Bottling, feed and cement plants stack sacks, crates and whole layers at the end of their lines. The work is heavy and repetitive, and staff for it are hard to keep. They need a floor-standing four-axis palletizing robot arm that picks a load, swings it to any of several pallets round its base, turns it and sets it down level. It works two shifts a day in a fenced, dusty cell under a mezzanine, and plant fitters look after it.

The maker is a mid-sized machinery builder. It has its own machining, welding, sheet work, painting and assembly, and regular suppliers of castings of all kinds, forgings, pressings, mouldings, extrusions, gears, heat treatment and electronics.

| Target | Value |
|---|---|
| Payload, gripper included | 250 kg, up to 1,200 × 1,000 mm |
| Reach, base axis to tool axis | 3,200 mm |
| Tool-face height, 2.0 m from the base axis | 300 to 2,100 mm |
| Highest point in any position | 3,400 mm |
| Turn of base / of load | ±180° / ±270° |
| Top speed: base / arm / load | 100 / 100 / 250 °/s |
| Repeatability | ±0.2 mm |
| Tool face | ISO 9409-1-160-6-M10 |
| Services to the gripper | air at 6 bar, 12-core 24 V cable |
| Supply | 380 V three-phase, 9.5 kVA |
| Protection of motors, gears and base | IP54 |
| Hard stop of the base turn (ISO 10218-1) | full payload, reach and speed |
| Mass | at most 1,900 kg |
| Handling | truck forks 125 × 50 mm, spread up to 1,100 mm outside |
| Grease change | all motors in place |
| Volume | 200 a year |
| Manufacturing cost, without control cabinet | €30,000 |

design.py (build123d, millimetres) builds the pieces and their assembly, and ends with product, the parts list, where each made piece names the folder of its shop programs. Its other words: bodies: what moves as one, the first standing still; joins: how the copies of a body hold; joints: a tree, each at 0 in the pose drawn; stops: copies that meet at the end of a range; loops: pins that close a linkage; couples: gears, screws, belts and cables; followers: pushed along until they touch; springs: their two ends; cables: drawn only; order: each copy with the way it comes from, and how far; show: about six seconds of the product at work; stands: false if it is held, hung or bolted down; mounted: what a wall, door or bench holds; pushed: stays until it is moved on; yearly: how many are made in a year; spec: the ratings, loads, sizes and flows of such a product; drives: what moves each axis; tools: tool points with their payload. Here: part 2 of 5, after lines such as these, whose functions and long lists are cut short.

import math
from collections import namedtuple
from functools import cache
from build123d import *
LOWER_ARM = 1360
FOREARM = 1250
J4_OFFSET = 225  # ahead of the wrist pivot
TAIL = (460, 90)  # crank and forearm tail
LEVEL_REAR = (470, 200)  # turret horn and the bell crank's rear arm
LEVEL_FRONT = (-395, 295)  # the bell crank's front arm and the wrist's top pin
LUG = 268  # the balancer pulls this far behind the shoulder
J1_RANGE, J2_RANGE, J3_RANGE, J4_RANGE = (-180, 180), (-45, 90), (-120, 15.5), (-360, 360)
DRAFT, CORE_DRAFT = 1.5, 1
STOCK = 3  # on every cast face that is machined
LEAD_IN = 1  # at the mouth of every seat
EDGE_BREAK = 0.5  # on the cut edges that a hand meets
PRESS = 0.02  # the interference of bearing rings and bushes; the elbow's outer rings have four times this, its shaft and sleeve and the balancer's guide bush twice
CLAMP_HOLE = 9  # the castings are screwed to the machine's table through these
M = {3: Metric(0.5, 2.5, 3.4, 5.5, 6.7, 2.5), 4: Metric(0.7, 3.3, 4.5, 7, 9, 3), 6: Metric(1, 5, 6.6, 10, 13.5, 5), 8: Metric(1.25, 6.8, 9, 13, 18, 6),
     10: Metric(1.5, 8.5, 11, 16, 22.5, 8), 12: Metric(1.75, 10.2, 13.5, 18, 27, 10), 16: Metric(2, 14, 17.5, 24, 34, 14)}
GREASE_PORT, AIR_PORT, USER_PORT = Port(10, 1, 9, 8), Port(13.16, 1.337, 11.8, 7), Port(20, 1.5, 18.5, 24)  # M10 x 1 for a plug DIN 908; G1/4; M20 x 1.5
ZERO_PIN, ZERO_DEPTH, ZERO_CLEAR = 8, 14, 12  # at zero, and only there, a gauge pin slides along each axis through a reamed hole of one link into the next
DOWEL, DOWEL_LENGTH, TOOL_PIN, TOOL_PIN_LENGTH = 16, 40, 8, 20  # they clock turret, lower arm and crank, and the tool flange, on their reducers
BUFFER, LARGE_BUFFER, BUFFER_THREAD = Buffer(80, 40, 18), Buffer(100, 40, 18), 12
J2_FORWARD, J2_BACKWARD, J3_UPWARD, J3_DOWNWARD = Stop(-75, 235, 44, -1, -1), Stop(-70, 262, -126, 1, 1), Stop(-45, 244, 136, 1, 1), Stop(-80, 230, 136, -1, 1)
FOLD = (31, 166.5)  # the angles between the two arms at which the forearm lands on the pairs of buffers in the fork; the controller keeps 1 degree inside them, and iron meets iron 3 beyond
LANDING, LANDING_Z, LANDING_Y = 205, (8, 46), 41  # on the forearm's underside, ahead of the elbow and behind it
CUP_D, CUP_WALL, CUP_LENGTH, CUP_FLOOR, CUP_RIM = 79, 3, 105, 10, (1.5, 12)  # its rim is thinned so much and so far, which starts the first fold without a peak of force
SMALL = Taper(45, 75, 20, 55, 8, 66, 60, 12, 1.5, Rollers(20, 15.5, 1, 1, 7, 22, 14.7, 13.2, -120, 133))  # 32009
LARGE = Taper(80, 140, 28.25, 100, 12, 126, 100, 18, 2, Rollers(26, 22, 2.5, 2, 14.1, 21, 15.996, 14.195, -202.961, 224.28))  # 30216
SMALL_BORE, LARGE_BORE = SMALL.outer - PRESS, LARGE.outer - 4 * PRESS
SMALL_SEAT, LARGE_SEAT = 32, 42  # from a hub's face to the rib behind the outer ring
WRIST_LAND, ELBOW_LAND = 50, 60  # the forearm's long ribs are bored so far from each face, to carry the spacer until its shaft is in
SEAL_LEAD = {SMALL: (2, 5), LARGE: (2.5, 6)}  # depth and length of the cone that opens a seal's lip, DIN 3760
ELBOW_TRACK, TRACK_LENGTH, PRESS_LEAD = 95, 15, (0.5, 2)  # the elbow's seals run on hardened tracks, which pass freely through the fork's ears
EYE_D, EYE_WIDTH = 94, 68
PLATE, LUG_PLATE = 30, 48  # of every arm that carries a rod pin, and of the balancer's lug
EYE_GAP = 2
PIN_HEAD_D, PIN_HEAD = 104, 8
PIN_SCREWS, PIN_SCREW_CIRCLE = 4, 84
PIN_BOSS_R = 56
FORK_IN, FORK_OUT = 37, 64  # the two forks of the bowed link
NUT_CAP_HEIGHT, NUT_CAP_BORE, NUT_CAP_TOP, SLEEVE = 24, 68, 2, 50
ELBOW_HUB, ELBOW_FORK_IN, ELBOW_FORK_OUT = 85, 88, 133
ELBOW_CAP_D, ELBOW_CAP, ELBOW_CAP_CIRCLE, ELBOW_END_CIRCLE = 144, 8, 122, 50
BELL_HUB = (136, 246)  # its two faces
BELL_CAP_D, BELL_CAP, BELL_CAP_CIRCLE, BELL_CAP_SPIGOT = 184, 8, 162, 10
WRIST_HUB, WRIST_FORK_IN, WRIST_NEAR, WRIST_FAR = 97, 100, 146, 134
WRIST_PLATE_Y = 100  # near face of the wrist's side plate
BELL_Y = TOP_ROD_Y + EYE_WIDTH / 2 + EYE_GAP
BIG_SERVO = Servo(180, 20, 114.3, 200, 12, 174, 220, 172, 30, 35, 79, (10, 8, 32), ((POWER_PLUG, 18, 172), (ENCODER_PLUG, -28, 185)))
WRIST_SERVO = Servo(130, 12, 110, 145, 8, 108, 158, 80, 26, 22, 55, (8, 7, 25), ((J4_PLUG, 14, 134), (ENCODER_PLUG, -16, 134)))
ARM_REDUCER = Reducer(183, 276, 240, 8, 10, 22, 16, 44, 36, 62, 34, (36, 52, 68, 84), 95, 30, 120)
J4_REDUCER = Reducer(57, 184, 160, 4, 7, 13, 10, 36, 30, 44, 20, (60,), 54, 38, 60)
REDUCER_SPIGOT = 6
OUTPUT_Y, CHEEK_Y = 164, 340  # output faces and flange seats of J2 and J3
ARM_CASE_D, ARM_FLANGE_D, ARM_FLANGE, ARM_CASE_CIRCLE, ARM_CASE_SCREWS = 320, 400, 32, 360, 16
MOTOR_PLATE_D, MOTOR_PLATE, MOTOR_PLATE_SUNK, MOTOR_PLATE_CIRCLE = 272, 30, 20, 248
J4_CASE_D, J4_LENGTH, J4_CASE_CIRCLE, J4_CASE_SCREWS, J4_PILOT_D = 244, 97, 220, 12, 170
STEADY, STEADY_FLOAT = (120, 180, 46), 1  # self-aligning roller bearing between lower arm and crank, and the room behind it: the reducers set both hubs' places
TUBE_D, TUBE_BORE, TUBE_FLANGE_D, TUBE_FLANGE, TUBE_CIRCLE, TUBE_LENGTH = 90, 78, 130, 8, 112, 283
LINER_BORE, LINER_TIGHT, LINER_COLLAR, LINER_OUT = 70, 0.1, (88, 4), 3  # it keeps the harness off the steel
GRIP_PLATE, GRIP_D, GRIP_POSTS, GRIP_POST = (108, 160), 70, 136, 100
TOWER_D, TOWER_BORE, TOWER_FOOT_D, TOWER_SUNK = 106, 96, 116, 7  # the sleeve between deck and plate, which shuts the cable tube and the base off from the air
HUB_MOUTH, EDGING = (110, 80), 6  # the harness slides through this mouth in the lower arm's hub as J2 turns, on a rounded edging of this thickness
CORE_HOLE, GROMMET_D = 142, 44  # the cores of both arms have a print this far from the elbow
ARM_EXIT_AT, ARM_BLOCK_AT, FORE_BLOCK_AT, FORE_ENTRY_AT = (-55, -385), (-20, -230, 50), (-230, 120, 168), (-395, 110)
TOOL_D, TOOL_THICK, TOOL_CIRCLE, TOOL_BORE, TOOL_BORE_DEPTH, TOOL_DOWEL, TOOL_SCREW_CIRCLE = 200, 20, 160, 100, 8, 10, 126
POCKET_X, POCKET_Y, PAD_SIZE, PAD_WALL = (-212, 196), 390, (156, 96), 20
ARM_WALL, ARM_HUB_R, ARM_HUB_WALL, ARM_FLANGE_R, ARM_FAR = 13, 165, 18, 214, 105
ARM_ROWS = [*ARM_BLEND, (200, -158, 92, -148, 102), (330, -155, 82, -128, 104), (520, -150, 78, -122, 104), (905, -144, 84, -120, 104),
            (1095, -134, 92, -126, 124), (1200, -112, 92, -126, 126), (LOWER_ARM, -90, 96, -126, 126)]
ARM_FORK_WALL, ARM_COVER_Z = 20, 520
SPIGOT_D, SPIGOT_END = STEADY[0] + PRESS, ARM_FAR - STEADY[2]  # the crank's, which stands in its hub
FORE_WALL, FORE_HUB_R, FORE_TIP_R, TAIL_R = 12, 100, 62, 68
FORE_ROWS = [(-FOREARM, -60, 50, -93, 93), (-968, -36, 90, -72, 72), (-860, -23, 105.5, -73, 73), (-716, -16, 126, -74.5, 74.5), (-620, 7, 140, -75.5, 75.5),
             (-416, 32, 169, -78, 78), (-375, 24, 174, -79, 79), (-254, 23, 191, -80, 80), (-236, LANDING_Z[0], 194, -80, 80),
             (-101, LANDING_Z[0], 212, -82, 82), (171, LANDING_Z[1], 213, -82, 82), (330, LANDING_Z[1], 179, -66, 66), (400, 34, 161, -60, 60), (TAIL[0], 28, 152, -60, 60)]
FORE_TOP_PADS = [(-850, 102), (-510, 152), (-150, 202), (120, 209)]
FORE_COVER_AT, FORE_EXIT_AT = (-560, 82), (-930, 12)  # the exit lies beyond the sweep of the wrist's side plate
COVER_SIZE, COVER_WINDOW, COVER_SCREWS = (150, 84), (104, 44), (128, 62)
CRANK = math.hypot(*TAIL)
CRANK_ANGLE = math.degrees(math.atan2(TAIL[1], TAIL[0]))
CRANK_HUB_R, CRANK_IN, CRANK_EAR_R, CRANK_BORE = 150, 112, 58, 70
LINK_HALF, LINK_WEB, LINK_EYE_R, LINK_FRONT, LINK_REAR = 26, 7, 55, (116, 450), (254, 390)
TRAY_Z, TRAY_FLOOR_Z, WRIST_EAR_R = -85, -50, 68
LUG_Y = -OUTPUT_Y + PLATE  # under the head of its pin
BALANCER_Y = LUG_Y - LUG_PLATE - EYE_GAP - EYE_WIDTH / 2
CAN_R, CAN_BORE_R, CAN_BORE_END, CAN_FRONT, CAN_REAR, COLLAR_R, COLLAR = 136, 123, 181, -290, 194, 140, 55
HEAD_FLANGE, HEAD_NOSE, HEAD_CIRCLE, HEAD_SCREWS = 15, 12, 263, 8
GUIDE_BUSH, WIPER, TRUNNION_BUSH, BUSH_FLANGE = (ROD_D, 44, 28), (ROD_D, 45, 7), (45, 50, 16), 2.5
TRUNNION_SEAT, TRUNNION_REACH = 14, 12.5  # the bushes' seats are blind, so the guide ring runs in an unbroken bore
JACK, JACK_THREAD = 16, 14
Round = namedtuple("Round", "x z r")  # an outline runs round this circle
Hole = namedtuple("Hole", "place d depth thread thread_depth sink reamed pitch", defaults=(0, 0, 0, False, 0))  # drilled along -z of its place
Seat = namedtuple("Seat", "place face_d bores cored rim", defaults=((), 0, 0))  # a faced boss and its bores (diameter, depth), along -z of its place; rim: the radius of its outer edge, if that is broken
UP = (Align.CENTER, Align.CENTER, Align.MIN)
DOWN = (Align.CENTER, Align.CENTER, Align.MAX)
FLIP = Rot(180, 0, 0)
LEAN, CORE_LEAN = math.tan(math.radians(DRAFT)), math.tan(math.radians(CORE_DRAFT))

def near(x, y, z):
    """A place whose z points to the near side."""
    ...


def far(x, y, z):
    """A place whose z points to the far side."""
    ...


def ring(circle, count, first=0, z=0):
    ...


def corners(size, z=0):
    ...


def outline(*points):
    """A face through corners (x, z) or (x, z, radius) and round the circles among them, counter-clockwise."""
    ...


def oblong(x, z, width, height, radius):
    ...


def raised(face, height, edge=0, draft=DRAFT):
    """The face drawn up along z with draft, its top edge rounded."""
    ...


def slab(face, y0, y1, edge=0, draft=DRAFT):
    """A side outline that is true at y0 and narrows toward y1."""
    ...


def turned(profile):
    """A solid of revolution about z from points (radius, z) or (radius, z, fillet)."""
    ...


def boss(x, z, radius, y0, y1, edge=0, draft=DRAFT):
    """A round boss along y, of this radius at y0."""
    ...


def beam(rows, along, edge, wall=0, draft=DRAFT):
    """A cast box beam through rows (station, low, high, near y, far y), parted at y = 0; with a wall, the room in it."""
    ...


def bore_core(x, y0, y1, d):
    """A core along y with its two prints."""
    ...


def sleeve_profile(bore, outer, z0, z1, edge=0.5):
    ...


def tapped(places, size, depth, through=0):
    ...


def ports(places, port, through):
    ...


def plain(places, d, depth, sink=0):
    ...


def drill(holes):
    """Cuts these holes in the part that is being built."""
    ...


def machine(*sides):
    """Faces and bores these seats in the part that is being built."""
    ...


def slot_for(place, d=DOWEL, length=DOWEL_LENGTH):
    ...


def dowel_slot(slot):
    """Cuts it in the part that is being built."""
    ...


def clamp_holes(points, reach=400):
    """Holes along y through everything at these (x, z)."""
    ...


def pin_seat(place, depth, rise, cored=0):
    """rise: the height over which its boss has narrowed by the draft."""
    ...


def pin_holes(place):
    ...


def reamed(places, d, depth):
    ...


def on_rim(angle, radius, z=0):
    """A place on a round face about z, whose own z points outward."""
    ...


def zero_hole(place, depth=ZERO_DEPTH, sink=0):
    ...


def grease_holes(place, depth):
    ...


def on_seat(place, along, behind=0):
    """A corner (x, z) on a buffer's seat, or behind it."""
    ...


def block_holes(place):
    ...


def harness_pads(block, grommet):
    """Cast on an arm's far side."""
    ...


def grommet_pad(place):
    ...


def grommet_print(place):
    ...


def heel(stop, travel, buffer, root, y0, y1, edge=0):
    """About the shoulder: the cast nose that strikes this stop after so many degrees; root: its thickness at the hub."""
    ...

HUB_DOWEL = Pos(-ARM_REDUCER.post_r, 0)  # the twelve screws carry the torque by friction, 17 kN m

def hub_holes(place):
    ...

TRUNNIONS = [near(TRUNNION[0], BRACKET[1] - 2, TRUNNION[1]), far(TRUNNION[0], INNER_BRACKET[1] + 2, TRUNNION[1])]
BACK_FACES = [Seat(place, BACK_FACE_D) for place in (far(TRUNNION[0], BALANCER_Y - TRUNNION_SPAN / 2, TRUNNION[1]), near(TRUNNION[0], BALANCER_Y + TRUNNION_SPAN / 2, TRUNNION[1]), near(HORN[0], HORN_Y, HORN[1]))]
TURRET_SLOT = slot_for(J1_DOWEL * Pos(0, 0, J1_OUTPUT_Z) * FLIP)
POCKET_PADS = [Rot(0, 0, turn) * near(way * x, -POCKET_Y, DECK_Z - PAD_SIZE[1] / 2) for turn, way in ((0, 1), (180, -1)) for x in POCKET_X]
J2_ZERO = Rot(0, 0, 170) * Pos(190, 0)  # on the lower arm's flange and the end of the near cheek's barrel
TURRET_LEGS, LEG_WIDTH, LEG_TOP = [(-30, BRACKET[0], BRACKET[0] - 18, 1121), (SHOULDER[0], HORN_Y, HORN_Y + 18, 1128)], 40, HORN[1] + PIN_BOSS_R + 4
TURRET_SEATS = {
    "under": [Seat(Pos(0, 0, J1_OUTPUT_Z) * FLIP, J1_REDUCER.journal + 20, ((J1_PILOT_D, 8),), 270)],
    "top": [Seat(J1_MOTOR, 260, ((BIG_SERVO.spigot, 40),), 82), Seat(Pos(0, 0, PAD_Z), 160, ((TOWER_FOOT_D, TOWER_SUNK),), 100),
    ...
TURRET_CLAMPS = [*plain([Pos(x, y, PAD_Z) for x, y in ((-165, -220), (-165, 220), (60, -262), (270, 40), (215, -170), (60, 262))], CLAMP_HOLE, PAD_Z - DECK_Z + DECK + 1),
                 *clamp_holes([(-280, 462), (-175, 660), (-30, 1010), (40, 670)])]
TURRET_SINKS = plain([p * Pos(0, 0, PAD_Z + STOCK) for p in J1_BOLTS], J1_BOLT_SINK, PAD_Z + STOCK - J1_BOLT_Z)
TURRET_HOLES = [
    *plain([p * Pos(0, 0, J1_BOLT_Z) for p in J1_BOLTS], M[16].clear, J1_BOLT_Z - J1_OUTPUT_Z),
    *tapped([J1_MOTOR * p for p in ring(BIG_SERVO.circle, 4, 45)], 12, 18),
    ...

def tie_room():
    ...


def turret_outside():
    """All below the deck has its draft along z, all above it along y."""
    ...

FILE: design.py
@cache
def turret_casting():
    with BuildPart() as part:
        add(turret_outside())
        add(tie_room(), mode=Mode.SUBTRACT)
    return part.part


def make_turret():
    with BuildPart() as part:
        add(turret_casting())
        machine(*TURRET_SEATS.values(), BACK_FACES)
        dowel_slot(TURRET_SLOT)
        with Locations(*POCKET_PADS):
            Box(PAD_SIZE[0] + 2, PAD_SIZE[1] + 2, 2 * STOCK, align=UP, mode=Mode.SUBTRACT)
        with Locations(*[(x, (y0 + y1) / 2, top) for x, y0, y1, top in TURRET_LEGS]):
            Box(LEG_WIDTH + 4, 22, 70, align=UP, mode=Mode.SUBTRACT)
        drill(TURRET_CLAMPS + TURRET_SINKS + TURRET_HOLES)
    return part.part


# ======== Lower arm, about the shoulder

LUG_PIN = far(LUG, LUG_Y, 0)
LUG_AT = tuple(LUG_PIN.position)[::2]
ELBOW_FACES = [near(0, -ELBOW_FORK_OUT, LOWER_ARM), far(0, ELBOW_FORK_OUT, LOWER_ARM)]
ARM_COVER = far(-40, ARM_FAR + 3, ARM_COVER_Z) * Rot(0, 0, 90)
FORK_SEATS = [Pos(0, 0, LOWER_ARM) * Rot(0, angle - 90, 0) * Pos(side * LANDING, 0, z - BUFFER.height) for angle, side, z in zip(FOLD, (-1, 1), LANDING_Z)]  # the two slopes of the fork's floor
ELBOW_BUFFERS = [seat * Rot(side * DRAFT, 0, 0) * Pos(0, side * LANDING_Y, 0) for seat in FORK_SEATS for side in (-1, 1)]
ARM_CORE_HOLE = FORK_SEATS[0] * Pos(LANDING - CORE_HOLE, 0, 0)
ARM_EXIT = far(ARM_EXIT_AT[0], 120, LOWER_ARM + ARM_EXIT_AT[1])
ARM_BLOCK = far(ARM_BLOCK_AT[0], ELBOW_FORK_OUT - 1, LOWER_ARM + ARM_BLOCK_AT[1]) * Rot(0, 0, -ARM_BLOCK_AT[2])
J3_ZERO = Pos(0, -86)  # on the faces of ear and hub
ARM_SLOT = slot_for(near(0, -OUTPUT_Y, 0) * HUB_DOWEL)
ARM_SEATS = {
    "near": [Seat(near(0, -OUTPUT_Y, 0), ARM_FLANGE_D + 20, ((ARM_REDUCER.spigot, 10),), 110), Seat(LUG_PIN * Pos(0, 0, -LUG_PLATE) * FLIP, 2 * PIN_BOSS_R + 2), Seat(ELBOW_FACES[0], 204, ((LARGE.journal, 46),), 90)],
    "far": [Seat(far(0, ARM_FAR, 0), 244, ((STEADY[1] - PRESS, STEADY[2] + STEADY_FLOAT),), STEADY[1] - 16), Seat(LUG_PIN, 2 * PIN_BOSS_R + 4, ((SMALL.journal, LUG_PLATE + 1),)), Seat(ELBOW_FACES[1], 204, ((LARGE.journal, 46),), 90)],
}
ARM_CLAMPS = clamp_holes([(-118, 400), (30, 400), (-108, 1000), (45, 1000)])
ARM_HOLES = [*hub_holes(near(0, -OUTPUT_Y, 0)), *pin_holes(LUG_PIN), *tapped([ELBOW_FACES[0] * p for p in ring(ELBOW_CAP_CIRCLE, 6)], 8, 16),
             *tapped([ARM_COVER * p for p in corners(COVER_SCREWS)], 6, 0, through=18), *tapped(ELBOW_BUFFERS, BUFFER_THREAD, 0, through=ARM_FORK_WALL + 3),
             zero_hole(near(0, -OUTPUT_Y, 0) * J2_ZERO, PLATE + 2), zero_hole(ELBOW_FACES[0] * J3_ZERO, ELBOW_FORK_OUT - ELBOW_HUB), *block_holes(ARM_BLOCK)]


@cache
def lower_arm_outside():
    with BuildPart() as part:
        add(beam(ARM_ROWS, "z", 12))
        add([boss(0, 0, ARM_HUB_R, 0, -OUTPUT_Y + 10), boss(0, 0, ARM_HUB_R, 0, ARM_FAR - 2, 8), boss(0, 0, 120, ARM_FAR - 10, ARM_FAR + STOCK)])
        flange = outline(Round(0, 0, ARM_FLANGE_R), (200, -82), Round(*LUG_AT, PIN_BOSS_R + 3))
        add(slab(flange, -OUTPUT_Y + PLATE - 2, -OUTPUT_Y - STOCK, 6))
        add([boss(*LUG_AT, PIN_BOSS_R - 1, LUG_Y - 6, y) for y in (LUG_Y + STOCK, LUG_Y - LUG_PLATE - STOCK)])
        add([heel(J2_FORWARD, J2_RANGE[1], LARGE_BUFFER, root, 0, y) for root, y in ((50, J2_FORWARD.y + 48), (130, 36))])  # a plate and its rib
        add([heel(J2_BACKWARD, J2_RANGE[0], BUFFER, 76, -OUTPUT_Y + PLATE - 2, y) for y in (-OUTPUT_Y - STOCK, J2_BACKWARD.y + 40)])
        add([boss(0, LOWER_ARM, 102, 0, side * (ELBOW_FORK_OUT + STOCK), 5) for side in (-1, 1)])
        add(ARM_COVER * Pos(0, 0, -8) * raised(oblong(0, 0, COVER_SIZE[0] + 4, COVER_SIZE[1] + 4, 14), 8, draft=10))
        add(harness_pads(ARM_BLOCK, ARM_EXIT))
    return part.part


def hub_mouth(tight=0):
    """The core's print where the harness enters."""
    return slab(oblong(0, -170, HUB_MOUTH[0] + 2 * tight, 110, 10), tight, -HUB_MOUTH[1] - tight)


@cache
def lower_arm_room():
    """The core: hub, beam and fork gap, with prints through the hub's bores, the harness mouths and the cover's window."""
    (front, rear), seat_end, cored = FORK_SEATS, SPIGOT_END - 10, ARM_SEATS["far"][0].cored / 2
    gap = outline((-190, 1095), (*on_seat(front, -52), 6), (*on_seat(front, 92), 6), (*on_seat(rear, -88), 6), (*on_seat(rear, 48), 6), (140, 1095), (140, LOWER_ARM + 150), (-190, LOWER_ARM + 150))
    with BuildPart() as part:
        add(beam(ARM_ROWS, "z", 10, ARM_WALL))
        add(slab(Face(gap.outer_wire().offset_2d(ARM_FORK_WALL)), 150, -150, 0, 0), mode=Mode.SUBTRACT)
        add([boss(0, 0, r, y, 3 * y) for r, y in ((124, 42 - OUTPUT_Y), (124, ARM_FAR - 32), (110, seat_end))], mode=Mode.SUBTRACT)  # the hub's two walls
        add(near(0, 0, 0) * turned([(0, -ARM_FAR - 40), (cored - 2, -ARM_FAR - 40), (cored, -seat_end), (110, -seat_end), (112, -ARM_FAR + 32), (ARM_HUB_R - ARM_HUB_WALL, -ARM_FAR + 32, 12),
                                    (ARM_HUB_R - ARM_HUB_WALL, OUTPUT_Y - 42, 12), (55, OUTPUT_Y - 42), (55, OUTPUT_Y - 20), (53, OUTPUT_Y + 40), (0, OUTPUT_Y + 40)]))
        add([slab(gap, 0, side * ELBOW_FORK_IN) for side in (-1, 1)])
        add([boss(0, LOWER_ARM, 46, side * 60, side * (ELBOW_FORK_OUT + 30)) for side in (-1, 1)])
        with Locations(ARM_CORE_HOLE):
            Cylinder(GROMMET_D / 2, 2 * ARM_FORK_WALL + 16)  # print through the fork's floor
        add(grommet_print(ARM_EXIT))
        add(hub_mouth())
        add(ARM_COVER * Pos(0, 0, -30) * raised(oblong(0, 0, COVER_WINDOW[0] + 2, COVER_WINDOW[1] + 2, 16), 60))
    return part.part


def make_lower_arm():
    with BuildPart() as part:
        add(lower_arm_outside())
        add(lower_arm_room(), mode=Mode.SUBTRACT)
        machine(*ARM_SEATS.values())
        dowel_slot(ARM_SLOT)
        drill(ARM_CLAMPS + ARM_HOLES)
    return part.part


# ======== Forearm, about the elbow

TAIL_FACES = [near(TAIL[0], -FORK_OUT, TAIL[1]), far(TAIL[0], FORK_OUT, TAIL[1])]
FORE_COVER = far(FORE_COVER_AT[0], 82, FORE_COVER_AT[1]) * Rot(0, 0, -7)
FORE_EXIT = far(FORE_EXIT_AT[0], 86, FORE_EXIT_AT[1])
FORE_ENTRY = far(FORE_ENTRY_AT[0], 86, FORE_ENTRY_AT[1])
FORE_BLOCK = far(FORE_BLOCK_AT[0], WRIST_HUB - 1, FORE_BLOCK_AT[1]) * Rot(0, 0, -FORE_BLOCK_AT[2])
FORE_CORE_HOLE = Pos(-CORE_HOLE, 0, LANDING_Z[0]) * FLIP
FORE_NIPPLES = [near(0, 0, 0) * on_rim(-25, FORE_HUB_R), near(-FOREARM, 0, 0) * on_rim(-90, FORE_TIP_R + 1)]
FORE_SEATS = {name: [Seat(side(0, way * ELBOW_HUB, 0), 2 * FORE_HUB_R + 2, ((LARGE_BORE, LARGE_SEAT), (LARGE.rib, ELBOW_LAND)), LARGE.rib - 2 * STOCK, FORE_HUB_R - ELBOW_HUB * LEAN),
                     Seat(side(-FOREARM, way * WRIST_HUB, 0), 2 * FORE_TIP_R + 2, ((SMALL_BORE, SMALL_SEAT), (SMALL.rib, WRIST_LAND)), SMALL.rib - 2 * STOCK, FORE_TIP_R + 1 - WRIST_HUB * LEAN),
                     Seat(face, 2 * TAIL_R + 2, ((SMALL.journal, FORK_OUT - FORK_IN + 2),), rim=TAIL_R - FORK_OUT * LEAN)]
              for name, side, way, face in (("near", near, -1, TAIL_FACES[0]), ("far", far, 1, TAIL_FACES[1]))}
FORE_CLAMPS = clamp_holes([(-1150, 10), (-760, 56), (-300, 100), (230, 115)])
FORE_HOLES = [*pin_holes(TAIL_FACES[0]), *pin_holes(TAIL_FACES[1]), *tapped([FORE_COVER * p for p in corners(COVER_SCREWS)], 6, 0, through=19),
              *[h for place in FORE_NIPPLES for h in grease_holes(place, 40)], zero_hole(near(0, -ELBOW_HUB, 0) * J3_ZERO), *block_holes(FORE_BLOCK)]


@cache
def forearm_outside():
    with BuildPart() as part:
        add(beam(FORE_ROWS, "x", 8))
        for side in (-1, 1):
            add([boss(0, 0, FORE_HUB_R, 0, side * (ELBOW_HUB + STOCK)), boss(-FOREARM, 0, FORE_TIP_R + 1, 0, side * (WRIST_HUB + STOCK)), boss(*TAIL, TAIL_R, 0, side * (FORK_OUT + STOCK), 4)])
            add([slab(oblong(x, z, 30, 26, 6), 0, side * 66, 4) for x, z in FORE_TOP_PADS])  # pads for the user's hose clips
        add(slab(oblong(-157, 106, 116, 80, 6), -76, -88, 3, 10))  # valve pad
        add(FORE_COVER * Pos(0, 0, -10) * raised(oblong(0, 0, COVER_SIZE[0] + 5, COVER_SIZE[1] + 5, 14), 10, draft=10))
        add([*harness_pads(FORE_BLOCK, FORE_ENTRY), grommet_pad(FORE_EXIT)])
    return part.part


@cache
def forearm_room():
    """The core of the beam, with prints through the tail's fork, the harness mouths and the cover's window."""
    with BuildPart() as part:
        add(beam([r for r in FORE_ROWS[:-2] if r[0] not in (-375, -254, -236)], "x", 8, FORE_WALL))
        with Locations(near(0, 0, 0)):
            Cylinder(FORE_HUB_R - 10, 200, mode=Mode.SUBTRACT)
        with Locations(near(-FOREARM, 0, 0)):
            Cylinder(FORE_TIP_R + 2, 200, mode=Mode.SUBTRACT)
        gap = outline((320, -10), (570, -10), (570, 200), (385, 200), (385, 130, 20))
        add([slab(gap, 0, side * FORK_IN) for side in (-1, 1)])
        extrude(Plane.YZ.offset(310) * oblong(0, 100, 56, 70, 14), 90)
        add(slab(oblong(LANDING, LANDING_Z[1], BUFFER.d + 30, 2 * ARM_FORK_WALL + 4, 8), 90, -90, 0, 0), mode=Mode.SUBTRACT)  # the tail lands on its buffers here
        add(FORE_CORE_HOLE * turned([(0, -30), (GROMMET_D / 2, -30), (GROMMET_D / 2, 38), (0, 40)]))
        add(FORE_COVER * Pos(0, 0, -30) * raised(oblong(0, 0, COVER_WINDOW[0] + 2, COVER_WINDOW[1] + 2, 16), 60))
        add([grommet_print(FORE_ENTRY), grommet_print(FORE_EXIT)])
    return part.part


def forearm_bores():
    """The cores of elbow and wrist; each is wider in the middle, between the two lands that are bored."""
    cores = []
    for seat in FORE_SEATS["far"][:2]:
        (x, half, _), (rib, land) = seat.place.position, seat.bores[1]
        side = [(rib / 2 + STOCK, half - land + 1), (seat.cored / 2, half - land + 7), (seat.cored / 2, half + STOCK), (seat.cored / 2 - 1, half + STOCK + 30), (0, half + STOCK + 30)]
        cores.append(far(x, 0, 0) * turned([*[(r, -y) for r, y in side[::-1]], *side]))
    return cores


def make_forearm():
    with BuildPart() as part:
        add(forearm_outside())
        add([forearm_room(), *forearm_bores()], mode=Mode.SUBTRACT)
        machine(*FORE_SEATS.values())
        drill(FORE_CLAMPS + FORE_HOLES)
    return part.part


# ======== Crank, about the shoulder, with its pin on +x

CRANK_FACES = [near(CRANK, -FORK_OUT, 0), far(CRANK, FORK_OUT, 0)]
CRANK_OUTPUT = far(0, OUTPUT_Y, 0)
CRANK_SLOT = slot_for(CRANK_OUTPUT * HUB_DOWEL)
CRANK_EAR_RIM, CRANK_HUB_RIM = PIN_BOSS_R - 1 - 6 * LEAN, CRANK_HUB_R - 8 - 8 * LEAN
CRANK_SEATS = {
    "near": [Seat(CRANK_FACES[0], 2 * CRANK_EAR_R + 2, ((SMALL.journal, FORK_OUT - FORK_IN + 2),), rim=CRANK_EAR_RIM)],
    "far": [Seat(CRANK_OUTPUT, 2 * CRANK_HUB_R, ((ARM_REDUCER.spigot, 10),), CRANK_BORE, CRANK_HUB_RIM),
            Seat(CRANK_FACES[1], 2 * PIN_BOSS_R + 2, ((SMALL.journal, FORK_OUT - FORK_IN + 2),), rim=CRANK_EAR_RIM)],
}
CRANK_CLAMPS = clamp_holes([(216, -155), (-184, 141), (396, -58)])  # in the two heels and the fork: the web, which the link twists, stays whole
CRANK_HOLES = [*hub_holes(CRANK_OUTPUT), *pin_holes(CRANK_FACES[0]), *pin_holes(CRANK_FACES[1])]


def neck(rows):
    """From the crank's web over to its fork, through rows (station, low, high, near y, far y)."""
    with BuildPart() as part:
        loft([Plane((u, 0, 0), x_dir=(0, 0, 1), z_dir=(-1, 0, 0)) * oblong((v0 + v1) / 2, (y0 + y1) / 2, v1 - v0, y1 - y0, 12) for u, v0, v1, y0, y1 in rows], ruled=True)
    return part.part

@cache
def crank_casting():
    web = (CRANK_IN, OUTPUT_Y - 4)
    # The neck runs out into the web without a step, and backs it to its end
    outside = [(144, -112, -64, 114, 150), (196, -114, -44, 96, 150), (250, -112, -20, 40, 152), (310, -102, 4, -30, 140), (352, -92, 14, -58, 60), (376, -84, 16, -58, 58)]
    hollow = [(252, -92, -40, 66, 122), (308, -84, -16, -4, 88), (352, -74, -4, -34, 35), (380, -66, -2, -34, 34)]
    with BuildPart() as part:
        add(slab(outline(Round(0, 0, CRANK_HUB_R + 2), (200, -122, 120), (310, -100, 20), (310, 0, 20), (205, 32, 90)), *web, 6))
        add([heel(stop, CRANK_ANGLE - limit, BUFFER, 90, *web, 6) for stop, limit in ((J3_UPWARD, J3_RANGE[1]), (J3_DOWNWARD, J3_RANGE[0]))])
        add(boss(0, 0, CRANK_HUB_R - 8, web[1] - 4, OUTPUT_Y + STOCK))
        add(boss(0, 0, STEADY[0] / 2 + 7, CRANK_IN + 4, SPIGOT_END - STOCK))
        add(neck(outside))
        ear = outline((338, -98, 14), Round(CRANK, 0, CRANK_EAR_R), (338, 16, 14))
        for side in (-1, 1):
            add([slab(ear, side * FORK_IN, side * (FORK_OUT - 2), 4), boss(CRANK, 0, PIN_BOSS_R - 1, side * (FORK_OUT - 6), side * (FORK_OUT + STOCK))])
        add(neck(hollow), mode=Mode.SUBTRACT)
        add(near(0, 0, 0) * turned([(0, -OUTPUT_Y - 10), (CRANK_BORE / 2, -OUTPUT_Y - 10), (CRANK_BORE / 2, -40), (0, -40)]), mode=Mode.SUBTRACT)
    return part.part


def make_crank():
    seat_d, end, shoulder = SPIGOT_D, SPIGOT_END, ARM_FAR
    with BuildPart() as part:
        add(crank_casting())
        machine(*CRANK_SEATS.values())
        dowel_slot(CRANK_SLOT)
        add(far(0, 0, 0) * turned([(0, end - 10), (100, end - 10), (100, shoulder), (seat_d / 2, shoulder), (seat_d / 2, end + LEAD_IN), (seat_d / 2 - LEAD_IN, end), (0, end)]), mode=Mode.SUBTRACT)
        drill(CRANK_CLAMPS + CRANK_HOLES)
    return part.part


# ======== Bowed link, about its lower pin

LINK_SEATS = {name: [Seat(side(0, way * EYE_WIDTH / 2, z), 2 * LINK_EYE_R, ((SMALL_BORE, SMALL_SEAT), (SMALL.rib, EYE_WIDTH / 2 + 1)), 56) for z in (0, LOWER_ARM)]
              for name, side, way in (("near", near, -1), ("far", far, 1))}
LINK_NIPPLES = [near(0, 0, z) * on_rim(angle, LINK_EYE_R) for z, angle in ((0, -90), (LOWER_ARM, 90))]
LINK_HOLES = [h for place in LINK_NIPPLES for h in grease_holes(place, 25)]
LINK_CLAMPS = clamp_holes([(x, z) for x, rise in ((66, 150), (185, 540)) for z in (rise, LOWER_ARM - rise)])


@cache
def link_casting():
    def mirrored(points):
        return [(p[0], LOWER_ARM - p[1], *p[2:]) for p in points[::-1]]

    front, rear = (*LINK_FRONT, 260), (*LINK_REAR, 330)
    side_view = outline(Round(0, 0, LINK_EYE_R - 4), rear, *mirrored([rear]), Round(0, LOWER_ARM, LINK_EYE_R - 4), *mirrored([front]), front)
    end_pocket = [(16, 112, 12), (78, 98, 12), (206, 334, 16), (118, 394, 16)]
    pockets = [outline(*end_pocket), outline(*mirrored(end_pocket)), oblong(185, LOWER_ARM / 2, 86, 400, 16)]
    with BuildPart() as part:
        for side in (-1, 1):
            add(slab(side_view, 0, side * LINK_HALF, 6, 2))
            add([boss(0, z, LINK_EYE_R, 0, side * (EYE_WIDTH / 2 + STOCK), draft=2) for z in (0, LOWER_ARM)])
            add([slab(p, side * (LINK_HALF + 1), side * LINK_WEB, 6, 8) for p in pockets], mode=Mode.SUBTRACT)
            add([boss(0, z, 30, side * (EYE_WIDTH / 2 + STOCK + 1), 0, draft=3) for z in (0, LOWER_ARM)], mode=Mode.SUBTRACT)
    return part.part


def make_bowed_link():
    with BuildPart() as part:
        add(link_casting())
        machine(*LINK_SEATS.values())
        drill(LINK_CLAMPS + LINK_HOLES)
    return part.part


# ======== Bell crank, about the elbow

BELL_FRONT_PIN = far(LEVEL_FRONT[0], BELL_Y + PLATE, LEVEL_FRONT[1])
BELL_REAR_PIN = near(LEVEL_REAR[0], BELL_Y, LEVEL_REAR[1])
BELL_FACES = [near(0, BELL_HUB[0], 0), far(0, BELL_HUB[1], 0)]
BELL_HUB_R, BELL_MIDDLE = 97, BELL_Y + PLATE / 2
BELL_RIMS = [BELL_HUB_R - abs(y - BELL_MIDDLE) * LEAN for y in BELL_HUB]
BELL_CAP_SEAT = 54  # deep enough for nut and cap
BELL_RIB, BELL_CORE = BELL_HUB[1] - BELL_HUB[0] - LARGE_SEAT - BELL_CAP_SEAT, LARGE.rib - 2 * STOCK
BELL_SEATS = {"near": [Seat(BELL_FACES[0], 196, ((LARGE_BORE, LARGE_SEAT), (LARGE.rib, LARGE_SEAT + BELL_RIB + 1)), BELL_CORE, BELL_RIMS[0]), pin_seat(BELL_REAR_PIN, PLATE + 3, PLATE / 2)],
              "far": [Seat(BELL_FACES[1], 196, ((LARGE_BORE, BELL_CAP_SEAT),), BELL_CORE, BELL_RIMS[1]), pin_seat(BELL_FRONT_PIN, PLATE + 3, PLATE / 2)]}
BELL_CLAMPS = clamp_holes([(-215, 172), (-110, 95), (150, 50), (330, 130)])
BELL_NIPPLE = BELL_FACES[0] * on_rim(-90, 96.3, -LARGE_SEAT - 7)
BELL_HOLES = [*grease_holes(BELL_NIPPLE, 36), *pin_holes(BELL_FRONT_PIN), *pin_holes(BELL_REAR_PIN), *tapped([BELL_FACES[1] * p for p in ring(BELL_CAP_CIRCLE, 6)], 8, 16)]


@cache
def bell_crank_outside():
    middle = BELL_MIDDLE
    side_view = outline(Round(0, 0, 116), Round(*LEVEL_REAR, 70), (55, 146, 90), Round(*LEVEL_FRONT, 62))
    pockets = [outline((-332, 256, 8), (-115, 52, 10), (-30, 146, 10)), outline((135, -12, 14), (385, 122, 14), (362, 198, 14), (95, 122, 14))]
    with BuildPart() as part:
        add([slab(side_view, middle, y, 4) for y in (BELL_Y + 1, BELL_Y + PLATE - 1)])
        add([boss(0, 0, BELL_HUB_R, middle, y) for y in (BELL_HUB[0] - STOCK, BELL_HUB[1] + STOCK)])
        add([boss(*LEVEL_FRONT, PIN_BOSS_R - 1, middle, BELL_Y + PLATE + STOCK), boss(*LEVEL_REAR, PIN_BOSS_R - 1, middle, BELL_Y - STOCK)])
        add([slab(p, BELL_Y + PLATE, middle + 4, 4, 8) for p in pockets], mode=Mode.SUBTRACT)
    return part.part


def bell_crank_core():
    return bore_core(0, BELL_HUB[0] - STOCK, BELL_HUB[1] + STOCK, BELL_CORE)


def make_bell_crank():
    with BuildPart() as part:
        add(bell_crank_outside())
        add(bell_crank_core(), mode=Mode.SUBTRACT)
        machine(*BELL_SEATS.values())
        drill(BELL_CLAMPS + BELL_HOLES)
    return part.part


# ======== Wrist, about its pivot

WRIST_PIN = near(LEVEL_FRONT[0], WRIST_PLATE_Y, LEVEL_FRONT[1])
WRIST_FACES = [near(0, -WRIST_NEAR, 0), far(0, WRIST_FAR, 0)]
J4_SEAT = Pos(-J4_OFFSET, 0, TRAY_Z) * FLIP
AIR_WAY = [far(-296, WRIST_PLATE_Y + PLATE, 30), near(-296, WRIST_PLATE_Y + 1, 30)]  # in from the arm's hose, out to the gripper's
TOOL_SOCKET = near(-305, WRIST_PLATE_Y + 1, 68)  # for the gripper's cable
WRIST_CLIP = far(-125, WRIST_PLATE_Y + PLATE, -36) * FLIP
J4_ZERO = 99  # from the axis, on the near side; the pin drops through tray and reducer case into a slot in the tool flange's rim
J4_MOTOR = Pos(-J4_OFFSET, 0, TRAY_FLOOR_Z) * Rot(0, 0, 90)
WRIST_BOSS_R = WRIST_EAR_R - 7
WRIST_RIM = WRIST_BOSS_R - 8 * LEAN
WRIST_SEATS = {
    "under": [Seat(J4_SEAT, J4_CASE_D + 10, ((J4_PILOT_D, REDUCER_SPIGOT), (WRIST_SERVO.spigot, TRAY_FLOOR_Z - TRAY_Z + 4)), 100, J4_CASE_D / 2)],
    "top": [Seat(J4_MOTOR, 168)],
    "near": [Seat(WRIST_FACES[0], 2 * WRIST_EAR_R - 6, ((SMALL.journal, WRIST_NEAR - WRIST_FORK_IN + 2),), rim=WRIST_RIM), pin_seat(WRIST_PIN, PLATE + 3, 5)],
    "far": [Seat(WRIST_FACES[1], 2 * WRIST_EAR_R - 6, ((SMALL.journal, WRIST_FAR - WRIST_FORK_IN + 2),), rim=WRIST_RIM)],
}
WRIST_CLAMPS = [*clamp_holes([(-300, 275), (-213, 140), (-40, 100)]), *plain([Pos(x, y, 20) for x, y in ((-112, -78), (-112, 78), (-322, -104))], CLAMP_HOLE, 110)]
WRIST_HOLES = [*pin_holes(WRIST_PIN), *pin_holes(WRIST_FACES[0]), *pin_holes(WRIST_FACES[1]),
               *tapped([J4_SEAT * p for p in ring(J4_CASE_CIRCLE, J4_CASE_SCREWS, 15)], 8, 19),
               *tapped([J4_MOTOR * p for p in ring(WRIST_SERVO.circle, 4, 45)], 8, 15), *ports(AIR_WAY[:1], AIR_PORT, PLATE),
               *ports([TOOL_SOCKET], USER_PORT, PLATE), *tapped([WRIST_CLIP * FLIP], 6, 12), Hole(J4_SEAT * Pos(0, J4_ZERO), ZERO_PIN + 2, TRAY_FLOOR_Z - TRAY_Z + 2)]


@cache
def wrist_casting():
    plate = (WRIST_PLATE_Y + 1, WRIST_PLATE_Y + PLATE)
    with BuildPart() as part:
        # tray and near ear
        add(slab(outline((-382, 8, 8), (-364, -34, 20), (-236, -82, 60), (-60, -80, 60), Round(0, 0, WRIST_EAR_R), (-72, -2, 8)), plate[0] + 4, -WRIST_NEAR + 3, 5, 1.1))
        add(boss(0, 0, WRIST_BOSS_R, -WRIST_NEAR + 8, -WRIST_NEAR - STOCK))
        add(Pos(-J4_OFFSET, 0, 0) * turned([(0, TRAY_Z - STOCK), (J4_CASE_D / 2, TRAY_Z - STOCK), (J4_CASE_D / 2, -36, 8), (0, -36)]))
        extrude(Plane.XY.offset(TRAY_FLOOR_Z - 1) * outline((-316, -56, 30), (-274, -118, 30), (-100, -118, 10), (-100, -WRIST_FORK_IN), (100, -WRIST_FORK_IN), (100, plate[0]), (-280, plate[0]), (-316, 56, 30)), 140, mode=Mode.SUBTRACT)
        with Locations((-98, 0.5, 0)):
            Box(200, 2 * WRIST_FORK_IN + 1, 200, align=(Align.MIN, Align.CENTER, Align.CENTER), mode=Mode.SUBTRACT)
        with Locations(J4_MOTOR * Pos(0, 0, STOCK)):
            Cylinder(82, 8, align=DOWN)
            Cylinder(50, 60, align=DOWN, mode=Mode.SUBTRACT)
        # side plate with its two windows
        add(slab(outline((-344, -40, 30), (-236, -80, 60), (-60, -80, 60), Round(0, 0, WRIST_EAR_R + 4), Round(*LEVEL_FRONT, 62), (-362, 125, 100)), *plate, 5))
        for window in (outline((-312, 94, 18), (-218, 158, 50), (-226, 220, 55), (-282, 260, 22), (-352, 196, 60)), outline((-198, 6, 20), (-74, 6, 14), (-50, 80, 14), (-150, 160, 20), (-198, 90, 40))):
            add(slab(window, plate[1] + 1, plate[0] - 1, 0, 3), mode=Mode.SUBTRACT)
        add([boss(*LEVEL_FRONT, PIN_BOSS_R - 1, plate[0] + 4, WRIST_PLATE_Y - STOCK), boss(0, 0, WRIST_BOSS_R, plate[1] - 4, WRIST_FAR + STOCK)])
        # the bead along its back, which runs out at both ends; it stays low enough to pass the forearm
        back = Rot(0, math.degrees(math.atan2(LEVEL_FRONT[1], -LEVEL_FRONT[0])) - 1, 0)
        loft([back * Plane.YZ.offset(x).location * outline((plate[0] + 4, 45), (plate[0] + 4, 70), (plate[0], 70), (plate[0] - high, 66, high / 2), (plate[0] - high, 51, high / 2), (plate[0], 45))
              for x, high in ((-205, 0.5), (-150, 6), (-62, 6), (-50, 0.5))], ruled=True)
        # front web
        with BuildSketch(Plane.YZ.offset(-352)):
            add(outline((-105, -4), (plate[0] + 4, -4), (plate[0] + 4, 150)))
            with Locations((44, 40)):
                SlotOverall(56, 36, rotation=20, mode=Mode.SUBTRACT)
        extrude(amount=16)
    return part.part


def make_wrist():
    with BuildPart() as part:
        add(wrist_casting())
        machine(*WRIST_SEATS.values())
        drill(WRIST_CLAMPS + WRIST_HOLES)
    return part.part


# ======== Balancer, about its trunnions; turned pieces have z toward the front

ALONG_BALANCER = Rot(0, -90, 0)
CAN_MOUTH = ALONG_BALANCER * Pos(0, 0, -CAN_FRONT)
CAN_SEATS = {"mouth": [Seat(CAN_MOUTH, 2 * COLLAR_R + 4, ((2 * CAN_BORE_R, CAN_BORE_END - CAN_FRONT),), 2 * (CAN_BORE_R - STOCK))],
             "near": [Seat(near(0, -COLLAR_R, 0), 84, ((TRUNNION_BUSH[1] - PRESS, TRUNNION_SEAT),))], "far": [Seat(far(0, COLLAR_R, 0), 84, ((TRUNNION_BUSH[1] - PRESS, TRUNNION_SEAT),))]}
# The balancer is unpinned with J2 55 degrees forward, where its eye stands clear of the cheek: an M16 x 180 screw here takes the springs' 5.8 kN off the pin. A plug closes the hole
CAN_JACK = Pos(CAN_REAR + 3.5, 0, 0) * Rot(0, 90, 0)
CAN_HOLES = tapped([CAN_MOUTH * p for p in ring(HEAD_CIRCLE, HEAD_SCREWS, 22.5)], 8, 18) + tapped([CAN_JACK], JACK, 0, through=JACK_THREAD + 1)


@cache
def barrel_outside():
    front = -CAN_FRONT + STOCK
    with BuildPart() as part:
        add(ALONG_BALANCER * turned([(0, -CAN_REAR - 3.5), (12, -CAN_REAR - 3.5), (CAN_R, -CAN_REAR, 26), (CAN_R, front - COLLAR - 8), (COLLAR_R, front - COLLAR), (COLLAR_R, front - 3), (0, front)]))
        add([boss(0, 0, 42, side * (CAN_BORE_R - 10), side * (COLLAR_R + STOCK), draft=5) for side in (-1, 1)])
    return part.part


def barrel_room():
    cored, boss_top = CAN_BORE_R - STOCK, JACK_THREAD - CAN_JACK.position.X
    return ALONG_BALANCER * turned([(0, boss_top), (JACK, boss_top), (JACK + 8, -CAN_REAR + 9), (cored, -CAN_REAR + 10, 2), (cored, -CAN_FRONT + 150), (0, -CAN_FRONT + 155)])


def make_balancer_barrel():
    with BuildPart() as part:
        add(barrel_outside())
        add(barrel_room(), mode=Mode.SUBTRACT)
        machine(*CAN_SEATS.values())
        drill(CAN_HOLES)
    return part.part


# ======== Turned pieces: each outline is (radius, z), counter-clockwise

FIT = 0.04  # off the shaft, in every slip fit
CASE_FIT = 0.3  # off the pilots of the large reducers, and off the bell crank's cap
CONE_FIT = 0.01  # off the pins: the taper bearings' inner rings slide on, and the nut clamps them against spacer and shoulder
RELIEF, THREAD_OUT = 4, 1.5  # behind every thread, and through every slotted nut
PIN_JOURNAL, ELBOW_JOURNAL = SMALL.journal - FIT, LARGE.journal + 2 * PRESS  # the elbow's shaft and sleeve are tight in the fork's ears
SMALL_BACK, LARGE_BACK = SMALL_SEAT - SMALL.width, LARGE_SEAT - LARGE.width  # from a hub's face to the back of the inner ring
PIN_HEAD_HOLES = plain(ring(PIN_SCREW_CIRCLE, PIN_SCREWS, 45, PIN_HEAD), M[6].clear, PIN_HEAD, M[6].sink)
Pin = namedtuple("Pin", "shoulder nut")  # how far under the head its shoulder and its nut lie
ROD_PIN = Pin(PLATE + EYE_GAP + SMALL_BACK, PLATE + EYE_GAP + EYE_WIDTH - SMALL_BACK)
LINK_PIN = Pin(FORK_OUT - EYE_WIDTH / 2 + SMALL_BACK, FORK_OUT + EYE_WIDTH / 2 - SMALL_BACK + SLEEVE)
BALANCER_PIN = Pin(*[v + LUG_PLATE - PLATE for v in ROD_PIN])
WRIST_SHAFT = Pin(WRIST_NEAR - WRIST_HUB + SMALL_BACK, WRIST_NEAR + WRIST_HUB - SMALL_BACK + SLEEVE)
ELBOW_SHAFT = Pin(ELBOW_FORK_OUT - ELBOW_HUB + LARGE_BACK, ELBOW_FORK_OUT + BELL_HUB[1] - BELL_CAP_SEAT + LARGE.width)
ELBOW_SLEEVE = BELL_HUB[0] - ELBOW_HUB + 2 * LARGE_BACK


def shank(pin, size, journal_d):
    """From the threaded end up to the head: thread, relief, lead-in, bearing seat, the seal's cone, journal."""
    deep, long = SEAL_LEAD[size]
    end, seat, journal, root = -pin.nut - size.nut_width - THREAD_OUT, (size.bore - CONE_FIT) / 2, journal_d / 2, size.bore / 2 - size.pitch
    return [(0, end), (root, end), (size.bore / 2, end + size.pitch), (size.bore / 2, 1 - pin.nut), (root, 1 - pin.nut), (root, 1 + RELIEF - pin.nut),
            (seat - LEAD_IN, 1 + RELIEF - pin.nut), (seat, 1 + RELIEF + LEAD_IN - pin.nut), (seat, -pin.shoulder), (journal - deep, -pin.shoulder), (journal, long - pin.shoulder), (journal, 0)]


def pin_head():
    return [(PIN_HEAD_D / 2, 0), (PIN_HEAD_D / 2, PIN_HEAD - 1.5), (PIN_HEAD_D / 2 - 1.5, PIN_HEAD), (0, PIN_HEAD)]


def turned_and_drilled(profile, holes=()):
    with BuildPart() as part:
        revolve(Plane.XZ * outline(*profile), Axis.Z)
        if holes:
            drill(holes)
    return part.part


def pin_profile(pin):
    return shank(pin, SMALL, PIN_JOURNAL) + pin_head()


def make_rod_pin():
    return turned_and_drilled(pin_profile(ROD_PIN), PIN_HEAD_HOLES)


def make_balancer_pin():
    return turned_and_drilled(pin_profile(BALANCER_PIN), PIN_HEAD_HOLES)


def make_link_pin():
    return turned_and_drilled(pin_profile(LINK_PIN), PIN_HEAD_HOLES)


def make_wrist_shaft():
    return turned_and_drilled(pin_profile(WRIST_SHAFT), PIN_HEAD_HOLES)


def press_step(z):
    """From a seal's track up to the seat that is tight in the fork's ear."""
    return [(ELBOW_TRACK / 2, z), (ELBOW_JOURNAL / 2 - PRESS_LEAD[0], z), (ELBOW_JOURNAL / 2, z + PRESS_LEAD[1])]


ELBOW_STEP = TRACK_LENGTH - ELBOW_SHAFT.shoulder
ELBOW_SHAFT_PROFILE = [*shank(ELBOW_SHAFT, LARGE, ELBOW_TRACK)[:-1], *press_step(ELBOW_STEP), (ELBOW_JOURNAL / 2, -1), (ELBOW_JOURNAL / 2 - 1, 0), (0, 0)]
ELBOW_SHAFT_HOLES = tapped(ring(ELBOW_END_CIRCLE, 3), 8, 15)


def make_elbow_shaft():
    return turned_and_drilled(ELBOW_SHAFT_PROFILE, ELBOW_SHAFT_HOLES)


TRUNNION_FACE = BALANCER_Y - COLLAR_R - TRUNNIONS[0].position.Y  # from the head to the barrel
TRUNNION_SHOULDER = BUSH_FLANGE + 1 - TRUNNION_FACE  # 1 of side play lets the barrel line up with its rod
TRUNNION_END = -TRUNNION_FACE - TRUNNION_REACH
TRUNNION_PROFILE = [(0, TRUNNION_END), (TRUNNION_BUSH[0] / 2 - 1, TRUNNION_END), ((TRUNNION_BUSH[0] - 0.06) / 2, TRUNNION_END + 1),
                    ((TRUNNION_BUSH[0] - 0.06) / 2, TRUNNION_SHOULDER), (SMALL.journal / 2 - 1, TRUNNION_SHOULDER),
                    ((SMALL.journal - FIT) / 2, TRUNNION_SHOULDER + 1), ((SMALL.journal - FIT) / 2, 0), *pin_head()]


def make_trunnion():
    return turned_and_drilled(TRUNNION_PROFILE, PIN_HEAD_HOLES)


def sleeve_end(bore, track, size):
    """The end at z = 0, which goes through a seal and bears on an inner ring."""
    deep, long = SEAL_LEAD[size]
    return [*sleeve_profile(bore, track, 0, long, 0.8)[:2], (track / 2 - deep, 0), (track / 2, long)]


def both_ends(end, length):
    return [*end, *[(r, length - z) for r, z in end[::-1]]]


SLEEVE_BORE, ELBOW_SLEEVE_BORE = SMALL.bore + 0.02, LARGE.bore + 0.03  # the elbow's closes on its shaft in the ear
SLEEVE_PROFILE = both_ends(sleeve_end(SLEEVE_BORE, PIN_JOURNAL, SMALL), SLEEVE)
ELBOW_SLEEVE_PROFILE = both_ends([*sleeve_end(ELBOW_SLEEVE_BORE, ELBOW_TRACK, LARGE), *press_step(TRACK_LENGTH)], ELBOW_SLEEVE)
# A spacer lies between the inner rings of each pair. It is ground to its pair's preload, so that the nut is drawn up solid and sets nothing.
# Until the pin is in, its collar lies in the hub's rib, 1 off the axis; then that gap leads the grease to both bearings
Spacer = namedtuple("Spacer", "bore face outer length relief")
LARGE_STEP = LARGE.width - LARGE.rollers.cone  # the inner ring's face lies so far behind the outer ring's back
SPACER_PLAY = 2
PIVOT_SPACER, WRIST_SPACER = [Spacer(SMALL.bore + 0.2, 52, SMALL.rib - SPACER_PLAY, width - 2 * SMALL_SEAT, 1) for width in (EYE_WIDTH, 2 * WRIST_HUB)]
ELBOW_SPACER, BELL_SPACER = [Spacer(LARGE.bore + 0.2, 94, LARGE.rib - SPACER_PLAY, rib + 2 * LARGE_STEP, 4) for rib in (2 * (ELBOW_HUB - LARGE_SEAT), BELL_RIB)]


def spacer_profile(spacer):
    """The pin comes in at z = 0; both ends are stepped clear of outer rings and cages."""
    face, outer, back = spacer.face / 2, spacer.outer / 2, spacer.length - spacer.relief
    return [*sleeve_profile(spacer.bore, spacer.face, 0, spacer.length)[:4], (face, spacer.relief), (outer, spacer.relief), (outer, back), (face, back), (face, spacer.length), (spacer.bore / 2, spacer.length)]


def make_pivot_spacer():
    return turned_and_drilled(spacer_profile(PIVOT_SPACER))


def make_wrist_spacer():
    return turned_and_drilled(spacer_profile(WRIST_SPACER))


def make_elbow_spacer():
    return turned_and_drilled(spacer_profile(ELBOW_SPACER))


def make_bell_crank_spacer():
    return turned_and_drilled(spacer_profile(BELL_SPACER))


def make_pivot_sleeve():
    return turned_and_drilled(SLEEVE_PROFILE)


def make_elbow_sleeve():
    return turned_and_drilled(ELBOW_SLEEVE_PROFILE)


NUT_CAP_PROFILE = [(0, NUT_CAP_HEIGHT - NUT_CAP_TOP), (NUT_CAP_BORE / 2, NUT_CAP_HEIGHT - NUT_CAP_TOP), (NUT_CAP_BORE / 2, 0), (PIN_HEAD_D / 2, 0),
                   (PIN_HEAD_D / 2, NUT_CAP_HEIGHT - 1.5), (PIN_HEAD_D / 2 - 1.5, NUT_CAP_HEIGHT), (0, NUT_CAP_HEIGHT)]
NUT_CAP_HOLES = plain(ring(PIN_SCREW_CIRCLE, PIN_SCREWS, 45, NUT_CAP_HEIGHT), M[6].clear, NUT_CAP_HEIGHT, M[6].sink)


def make_nut_cap():
    return turned_and_drilled(NUT_CAP_PROFILE, NUT_CAP_HOLES)


ELBOW_CAP_PROFILE = [(0, 0), (ELBOW_CAP_D / 2, 0), (ELBOW_CAP_D / 2, ELBOW_CAP - 1.5), (ELBOW_CAP_D / 2 - 1.5, ELBOW_CAP), (0, ELBOW_CAP)]
ELBOW_CAP_HOLES = plain(ring(ELBOW_CAP_CIRCLE, 6, z=ELBOW_CAP) + ring(ELBOW_END_CIRCLE, 3, z=ELBOW_CAP), M[8].clear, ELBOW_CAP, M[8].sink)


def make_elbow_cap():
    return turned_and_drilled(ELBOW_CAP_PROFILE, ELBOW_CAP_HOLES)


BELL_SPIGOT_R = (LARGE.outer - CASE_FIT) / 2
BELL_GROOVE = (135, -7, -3)  # for O-ring 135 x 3: its floor's diameter, from, to
BELL_CAP_PROFILE = [(0, 0), (56, 0), (56, -BELL_CAP_SPIGOT), (LARGE.outer / 2 - 1, -BELL_CAP_SPIGOT), (BELL_SPIGOT_R, 1 - BELL_CAP_SPIGOT),
                    (BELL_SPIGOT_R, BELL_GROOVE[1]), (BELL_GROOVE[0] / 2, BELL_GROOVE[1]), (BELL_GROOVE[0] / 2, BELL_GROOVE[2]), (BELL_SPIGOT_R, BELL_GROOVE[2]),
                    (BELL_SPIGOT_R, 0), (BELL_CAP_D / 2, 0), (BELL_CAP_D / 2, BELL_CAP - 1.5), (BELL_CAP_D / 2 - 1.5, BELL_CAP), (0, BELL_CAP)]
BELL_CAP_HOLES = plain(ring(BELL_CAP_CIRCLE, 6, z=BELL_CAP), M[8].clear, BELL_CAP, M[8].sink)


def make_bell_crank_cap():
    return turned_and_drilled(BELL_CAP_PROFILE, BELL_CAP_HOLES)


MOTOR_PLATE_PROFILE = [(35, -MOTOR_PLATE), (MOTOR_PLATE_D / 2 - 1, -MOTOR_PLATE), ((MOTOR_PLATE_D - 0.06) / 2, 1 - MOTOR_PLATE), ((MOTOR_PLATE_D - 0.06) / 2, -2), (MOTOR_PLATE_D / 2 - 2, 0),
                       (BIG_SERVO.spigot / 2 + 1, 0), (BIG_SERVO.spigot / 2, -1), (BIG_SERVO.spigot / 2, -6), (35, -6)]
MOTOR_PLATE_SCREWS, SINK_8 = ring(MOTOR_PLATE_CIRCLE, 8, 22.5), 9
ARM_FILLER = Pos(-103, 0)  # above the motor
MOTOR_PLATE_HOLES = [*plain(MOTOR_PLATE_SCREWS, M[8].clear, MOTOR_PLATE), *tapped(ring(BIG_SERVO.circle, 4, 45), 12, 18), *ports([ARM_FILLER], GREASE_PORT, MOTOR_PLATE)]
MOTOR_PLATE_SINKS = plain(MOTOR_PLATE_SCREWS, 15, SINK_8, 15 + 2 * EDGE_BREAK)


def make_motor_plate():
    return turned_and_drilled(MOTOR_PLATE_PROFILE, MOTOR_PLATE_HOLES + MOTOR_PLATE_SINKS)


# z = 0 on the tool's face, +z toward the tool
TOOL_PROFILE = [(J4_REDUCER.spigot / 2, 1 - TOOL_THICK), (J4_REDUCER.spigot / 2 + 1, -TOOL_THICK), (TOOL_D / 2 - 1, -TOOL_THICK), (TOOL_D / 2, 1 - TOOL_THICK), (TOOL_D / 2, -1), (TOOL_D / 2 - 1, 0),
                (TOOL_BORE / 2 + 1, 0), (TOOL_BORE / 2, -1), (TOOL_BORE / 2, -TOOL_BORE_DEPTH),
                (J4_REDUCER.spigot / 2 + EDGE_BREAK, -TOOL_BORE_DEPTH), (J4_REDUCER.spigot / 2, -TOOL_BORE_DEPTH - EDGE_BREAK)]
TOOL_SCREWS, SINK_10 = ring(TOOL_SCREW_CIRCLE, 6), 11
TOOL_PIN_AT = Rot(0, 0, 30) * Pos(60, 0)
TOOL_PATTERN = tapped(ring(TOOL_CIRCLE, 6, 30), 10, 0, through=TOOL_THICK) + reamed([Pos(TOOL_CIRCLE / 2, 0)], TOOL_DOWEL, TOOL_THICK)
TOOL_HOLES = [*plain(TOOL_SCREWS, M[10].clear, TOOL_THICK), *[h._replace(sink=(h.thread or h.d) + 2 * EDGE_BREAK) for h in TOOL_PATTERN]]
TOOL_PIN_SLOT = slot_for(TOOL_PIN_AT * Pos(0, 0, -TOOL_THICK) * FLIP, TOOL_PIN, TOOL_PIN_LENGTH)
TOOL_SLOT = Pos(0, J4_ZERO - 1)  # the middle of its round end
TOOL_SINKS = plain(TOOL_SCREWS, 18, SINK_10, 18 + 2 * EDGE_BREAK)


def make_tool_flange():
    with BuildPart() as part:
        add(turned_and_drilled(TOOL_PROFILE, TOOL_HOLES + TOOL_SINKS))
        with BuildSketch(), Locations(TOOL_SLOT * Pos(0, ZERO_PIN / 2)):
            SlotCenterToCenter(ZERO_PIN, ZERO_PIN, rotation=90)
        extrude(amount=-TOOL_THICK, mode=Mode.SUBTRACT)
        dowel_slot(TOOL_PIN_SLOT)
    return part.part


# z = 0 under the J1 reducer
TUBE_PROFILE = [(TUBE_BORE / 2, 3 - TUBE_FLANGE), (TUBE_BORE / 2 + 3, -TUBE_FLANGE), (TUBE_FLANGE_D / 2, -TUBE_FLANGE), (TUBE_FLANGE_D / 2, 0), ((TUBE_D - FIT) / 2, 0),
                ((TUBE_D - FIT) / 2, TUBE_LENGTH - 4), (TUBE_D / 2 - 2, TUBE_LENGTH), (TUBE_BORE / 2 + 2, TUBE_LENGTH), (TUBE_BORE / 2, TUBE_LENGTH - 2)]
TUBE_SCREWS = [p * FLIP for p in ring(TUBE_CIRCLE, 4, 45, -TUBE_FLANGE)]
TUBE_HOLES = plain(TUBE_SCREWS, M[6].clear, TUBE_FLANGE)


def make_cable_tube():
    return turned_and_drilled(TUBE_PROFILE, TUBE_HOLES)


LINER_END = -TUBE_FLANGE - LINER_OUT
LINER_PROFILE = [(LINER_BORE / 2, LINER_END + 6), (LINER_BORE / 2 + 2, LINER_END), (TUBE_BORE / 2 - 1, LINER_END), ((TUBE_BORE + LINER_TIGHT) / 2, LINER_END + 2), ((TUBE_BORE + LINER_TIGHT) / 2, TUBE_LENGTH),
                 (LINER_COLLAR[0] / 2, TUBE_LENGTH), (LINER_COLLAR[0] / 2, TUBE_LENGTH + LINER_COLLAR[1]), (LINER_BORE / 2 + 2, TUBE_LENGTH + LINER_COLLAR[1]), (LINER_BORE / 2, TUBE_LENGTH - 2)]
TOWER_LENGTH, TOWER_FOOT_R = TOWER_SUNK + GRIP_POST, (TOWER_FOOT_D - CASE_FIT) / 2
TOWER_PROFILE = [(TOWER_BORE / 2, 0), (TOWER_FOOT_R - 0.3, 0), (TOWER_FOOT_R, 0.3), (TOWER_FOOT_R, TOWER_SUNK - 1), (TOWER_D / 2, TOWER_SUNK - 1), (TOWER_D / 2, TOWER_LENGTH), (TOWER_BORE / 2, TOWER_LENGTH)]


def make_tube_liner():
    return turned_and_drilled(LINER_PROFILE)


def make_harness_tower():
    return turned_and_drilled(TOWER_PROFILE)


# z = 0 on its rim
CUP_BORE_R = CUP_D / 2 - CUP_WALL
CUP_PROFILE = [(0, CUP_LENGTH - CUP_FLOOR), (CUP_BORE_R, CUP_LENGTH - CUP_FLOOR), (CUP_BORE_R, CUP_RIM[1]), (CUP_BORE_R + CUP_RIM[0], 0), (CUP_D / 2, 0),
               (CUP_D / 2, CUP_LENGTH - 1), (CUP_D / 2 - 1, CUP_LENGTH), (0, CUP_LENGTH)]

CUP_HOLES = plain([Pos(0, 0, CUP_LENGTH)], M[12].clear, CUP_FLOOR)


def make_crush_cup():
    return turned_and_drilled(CUP_PROFILE, CUP_HOLES)
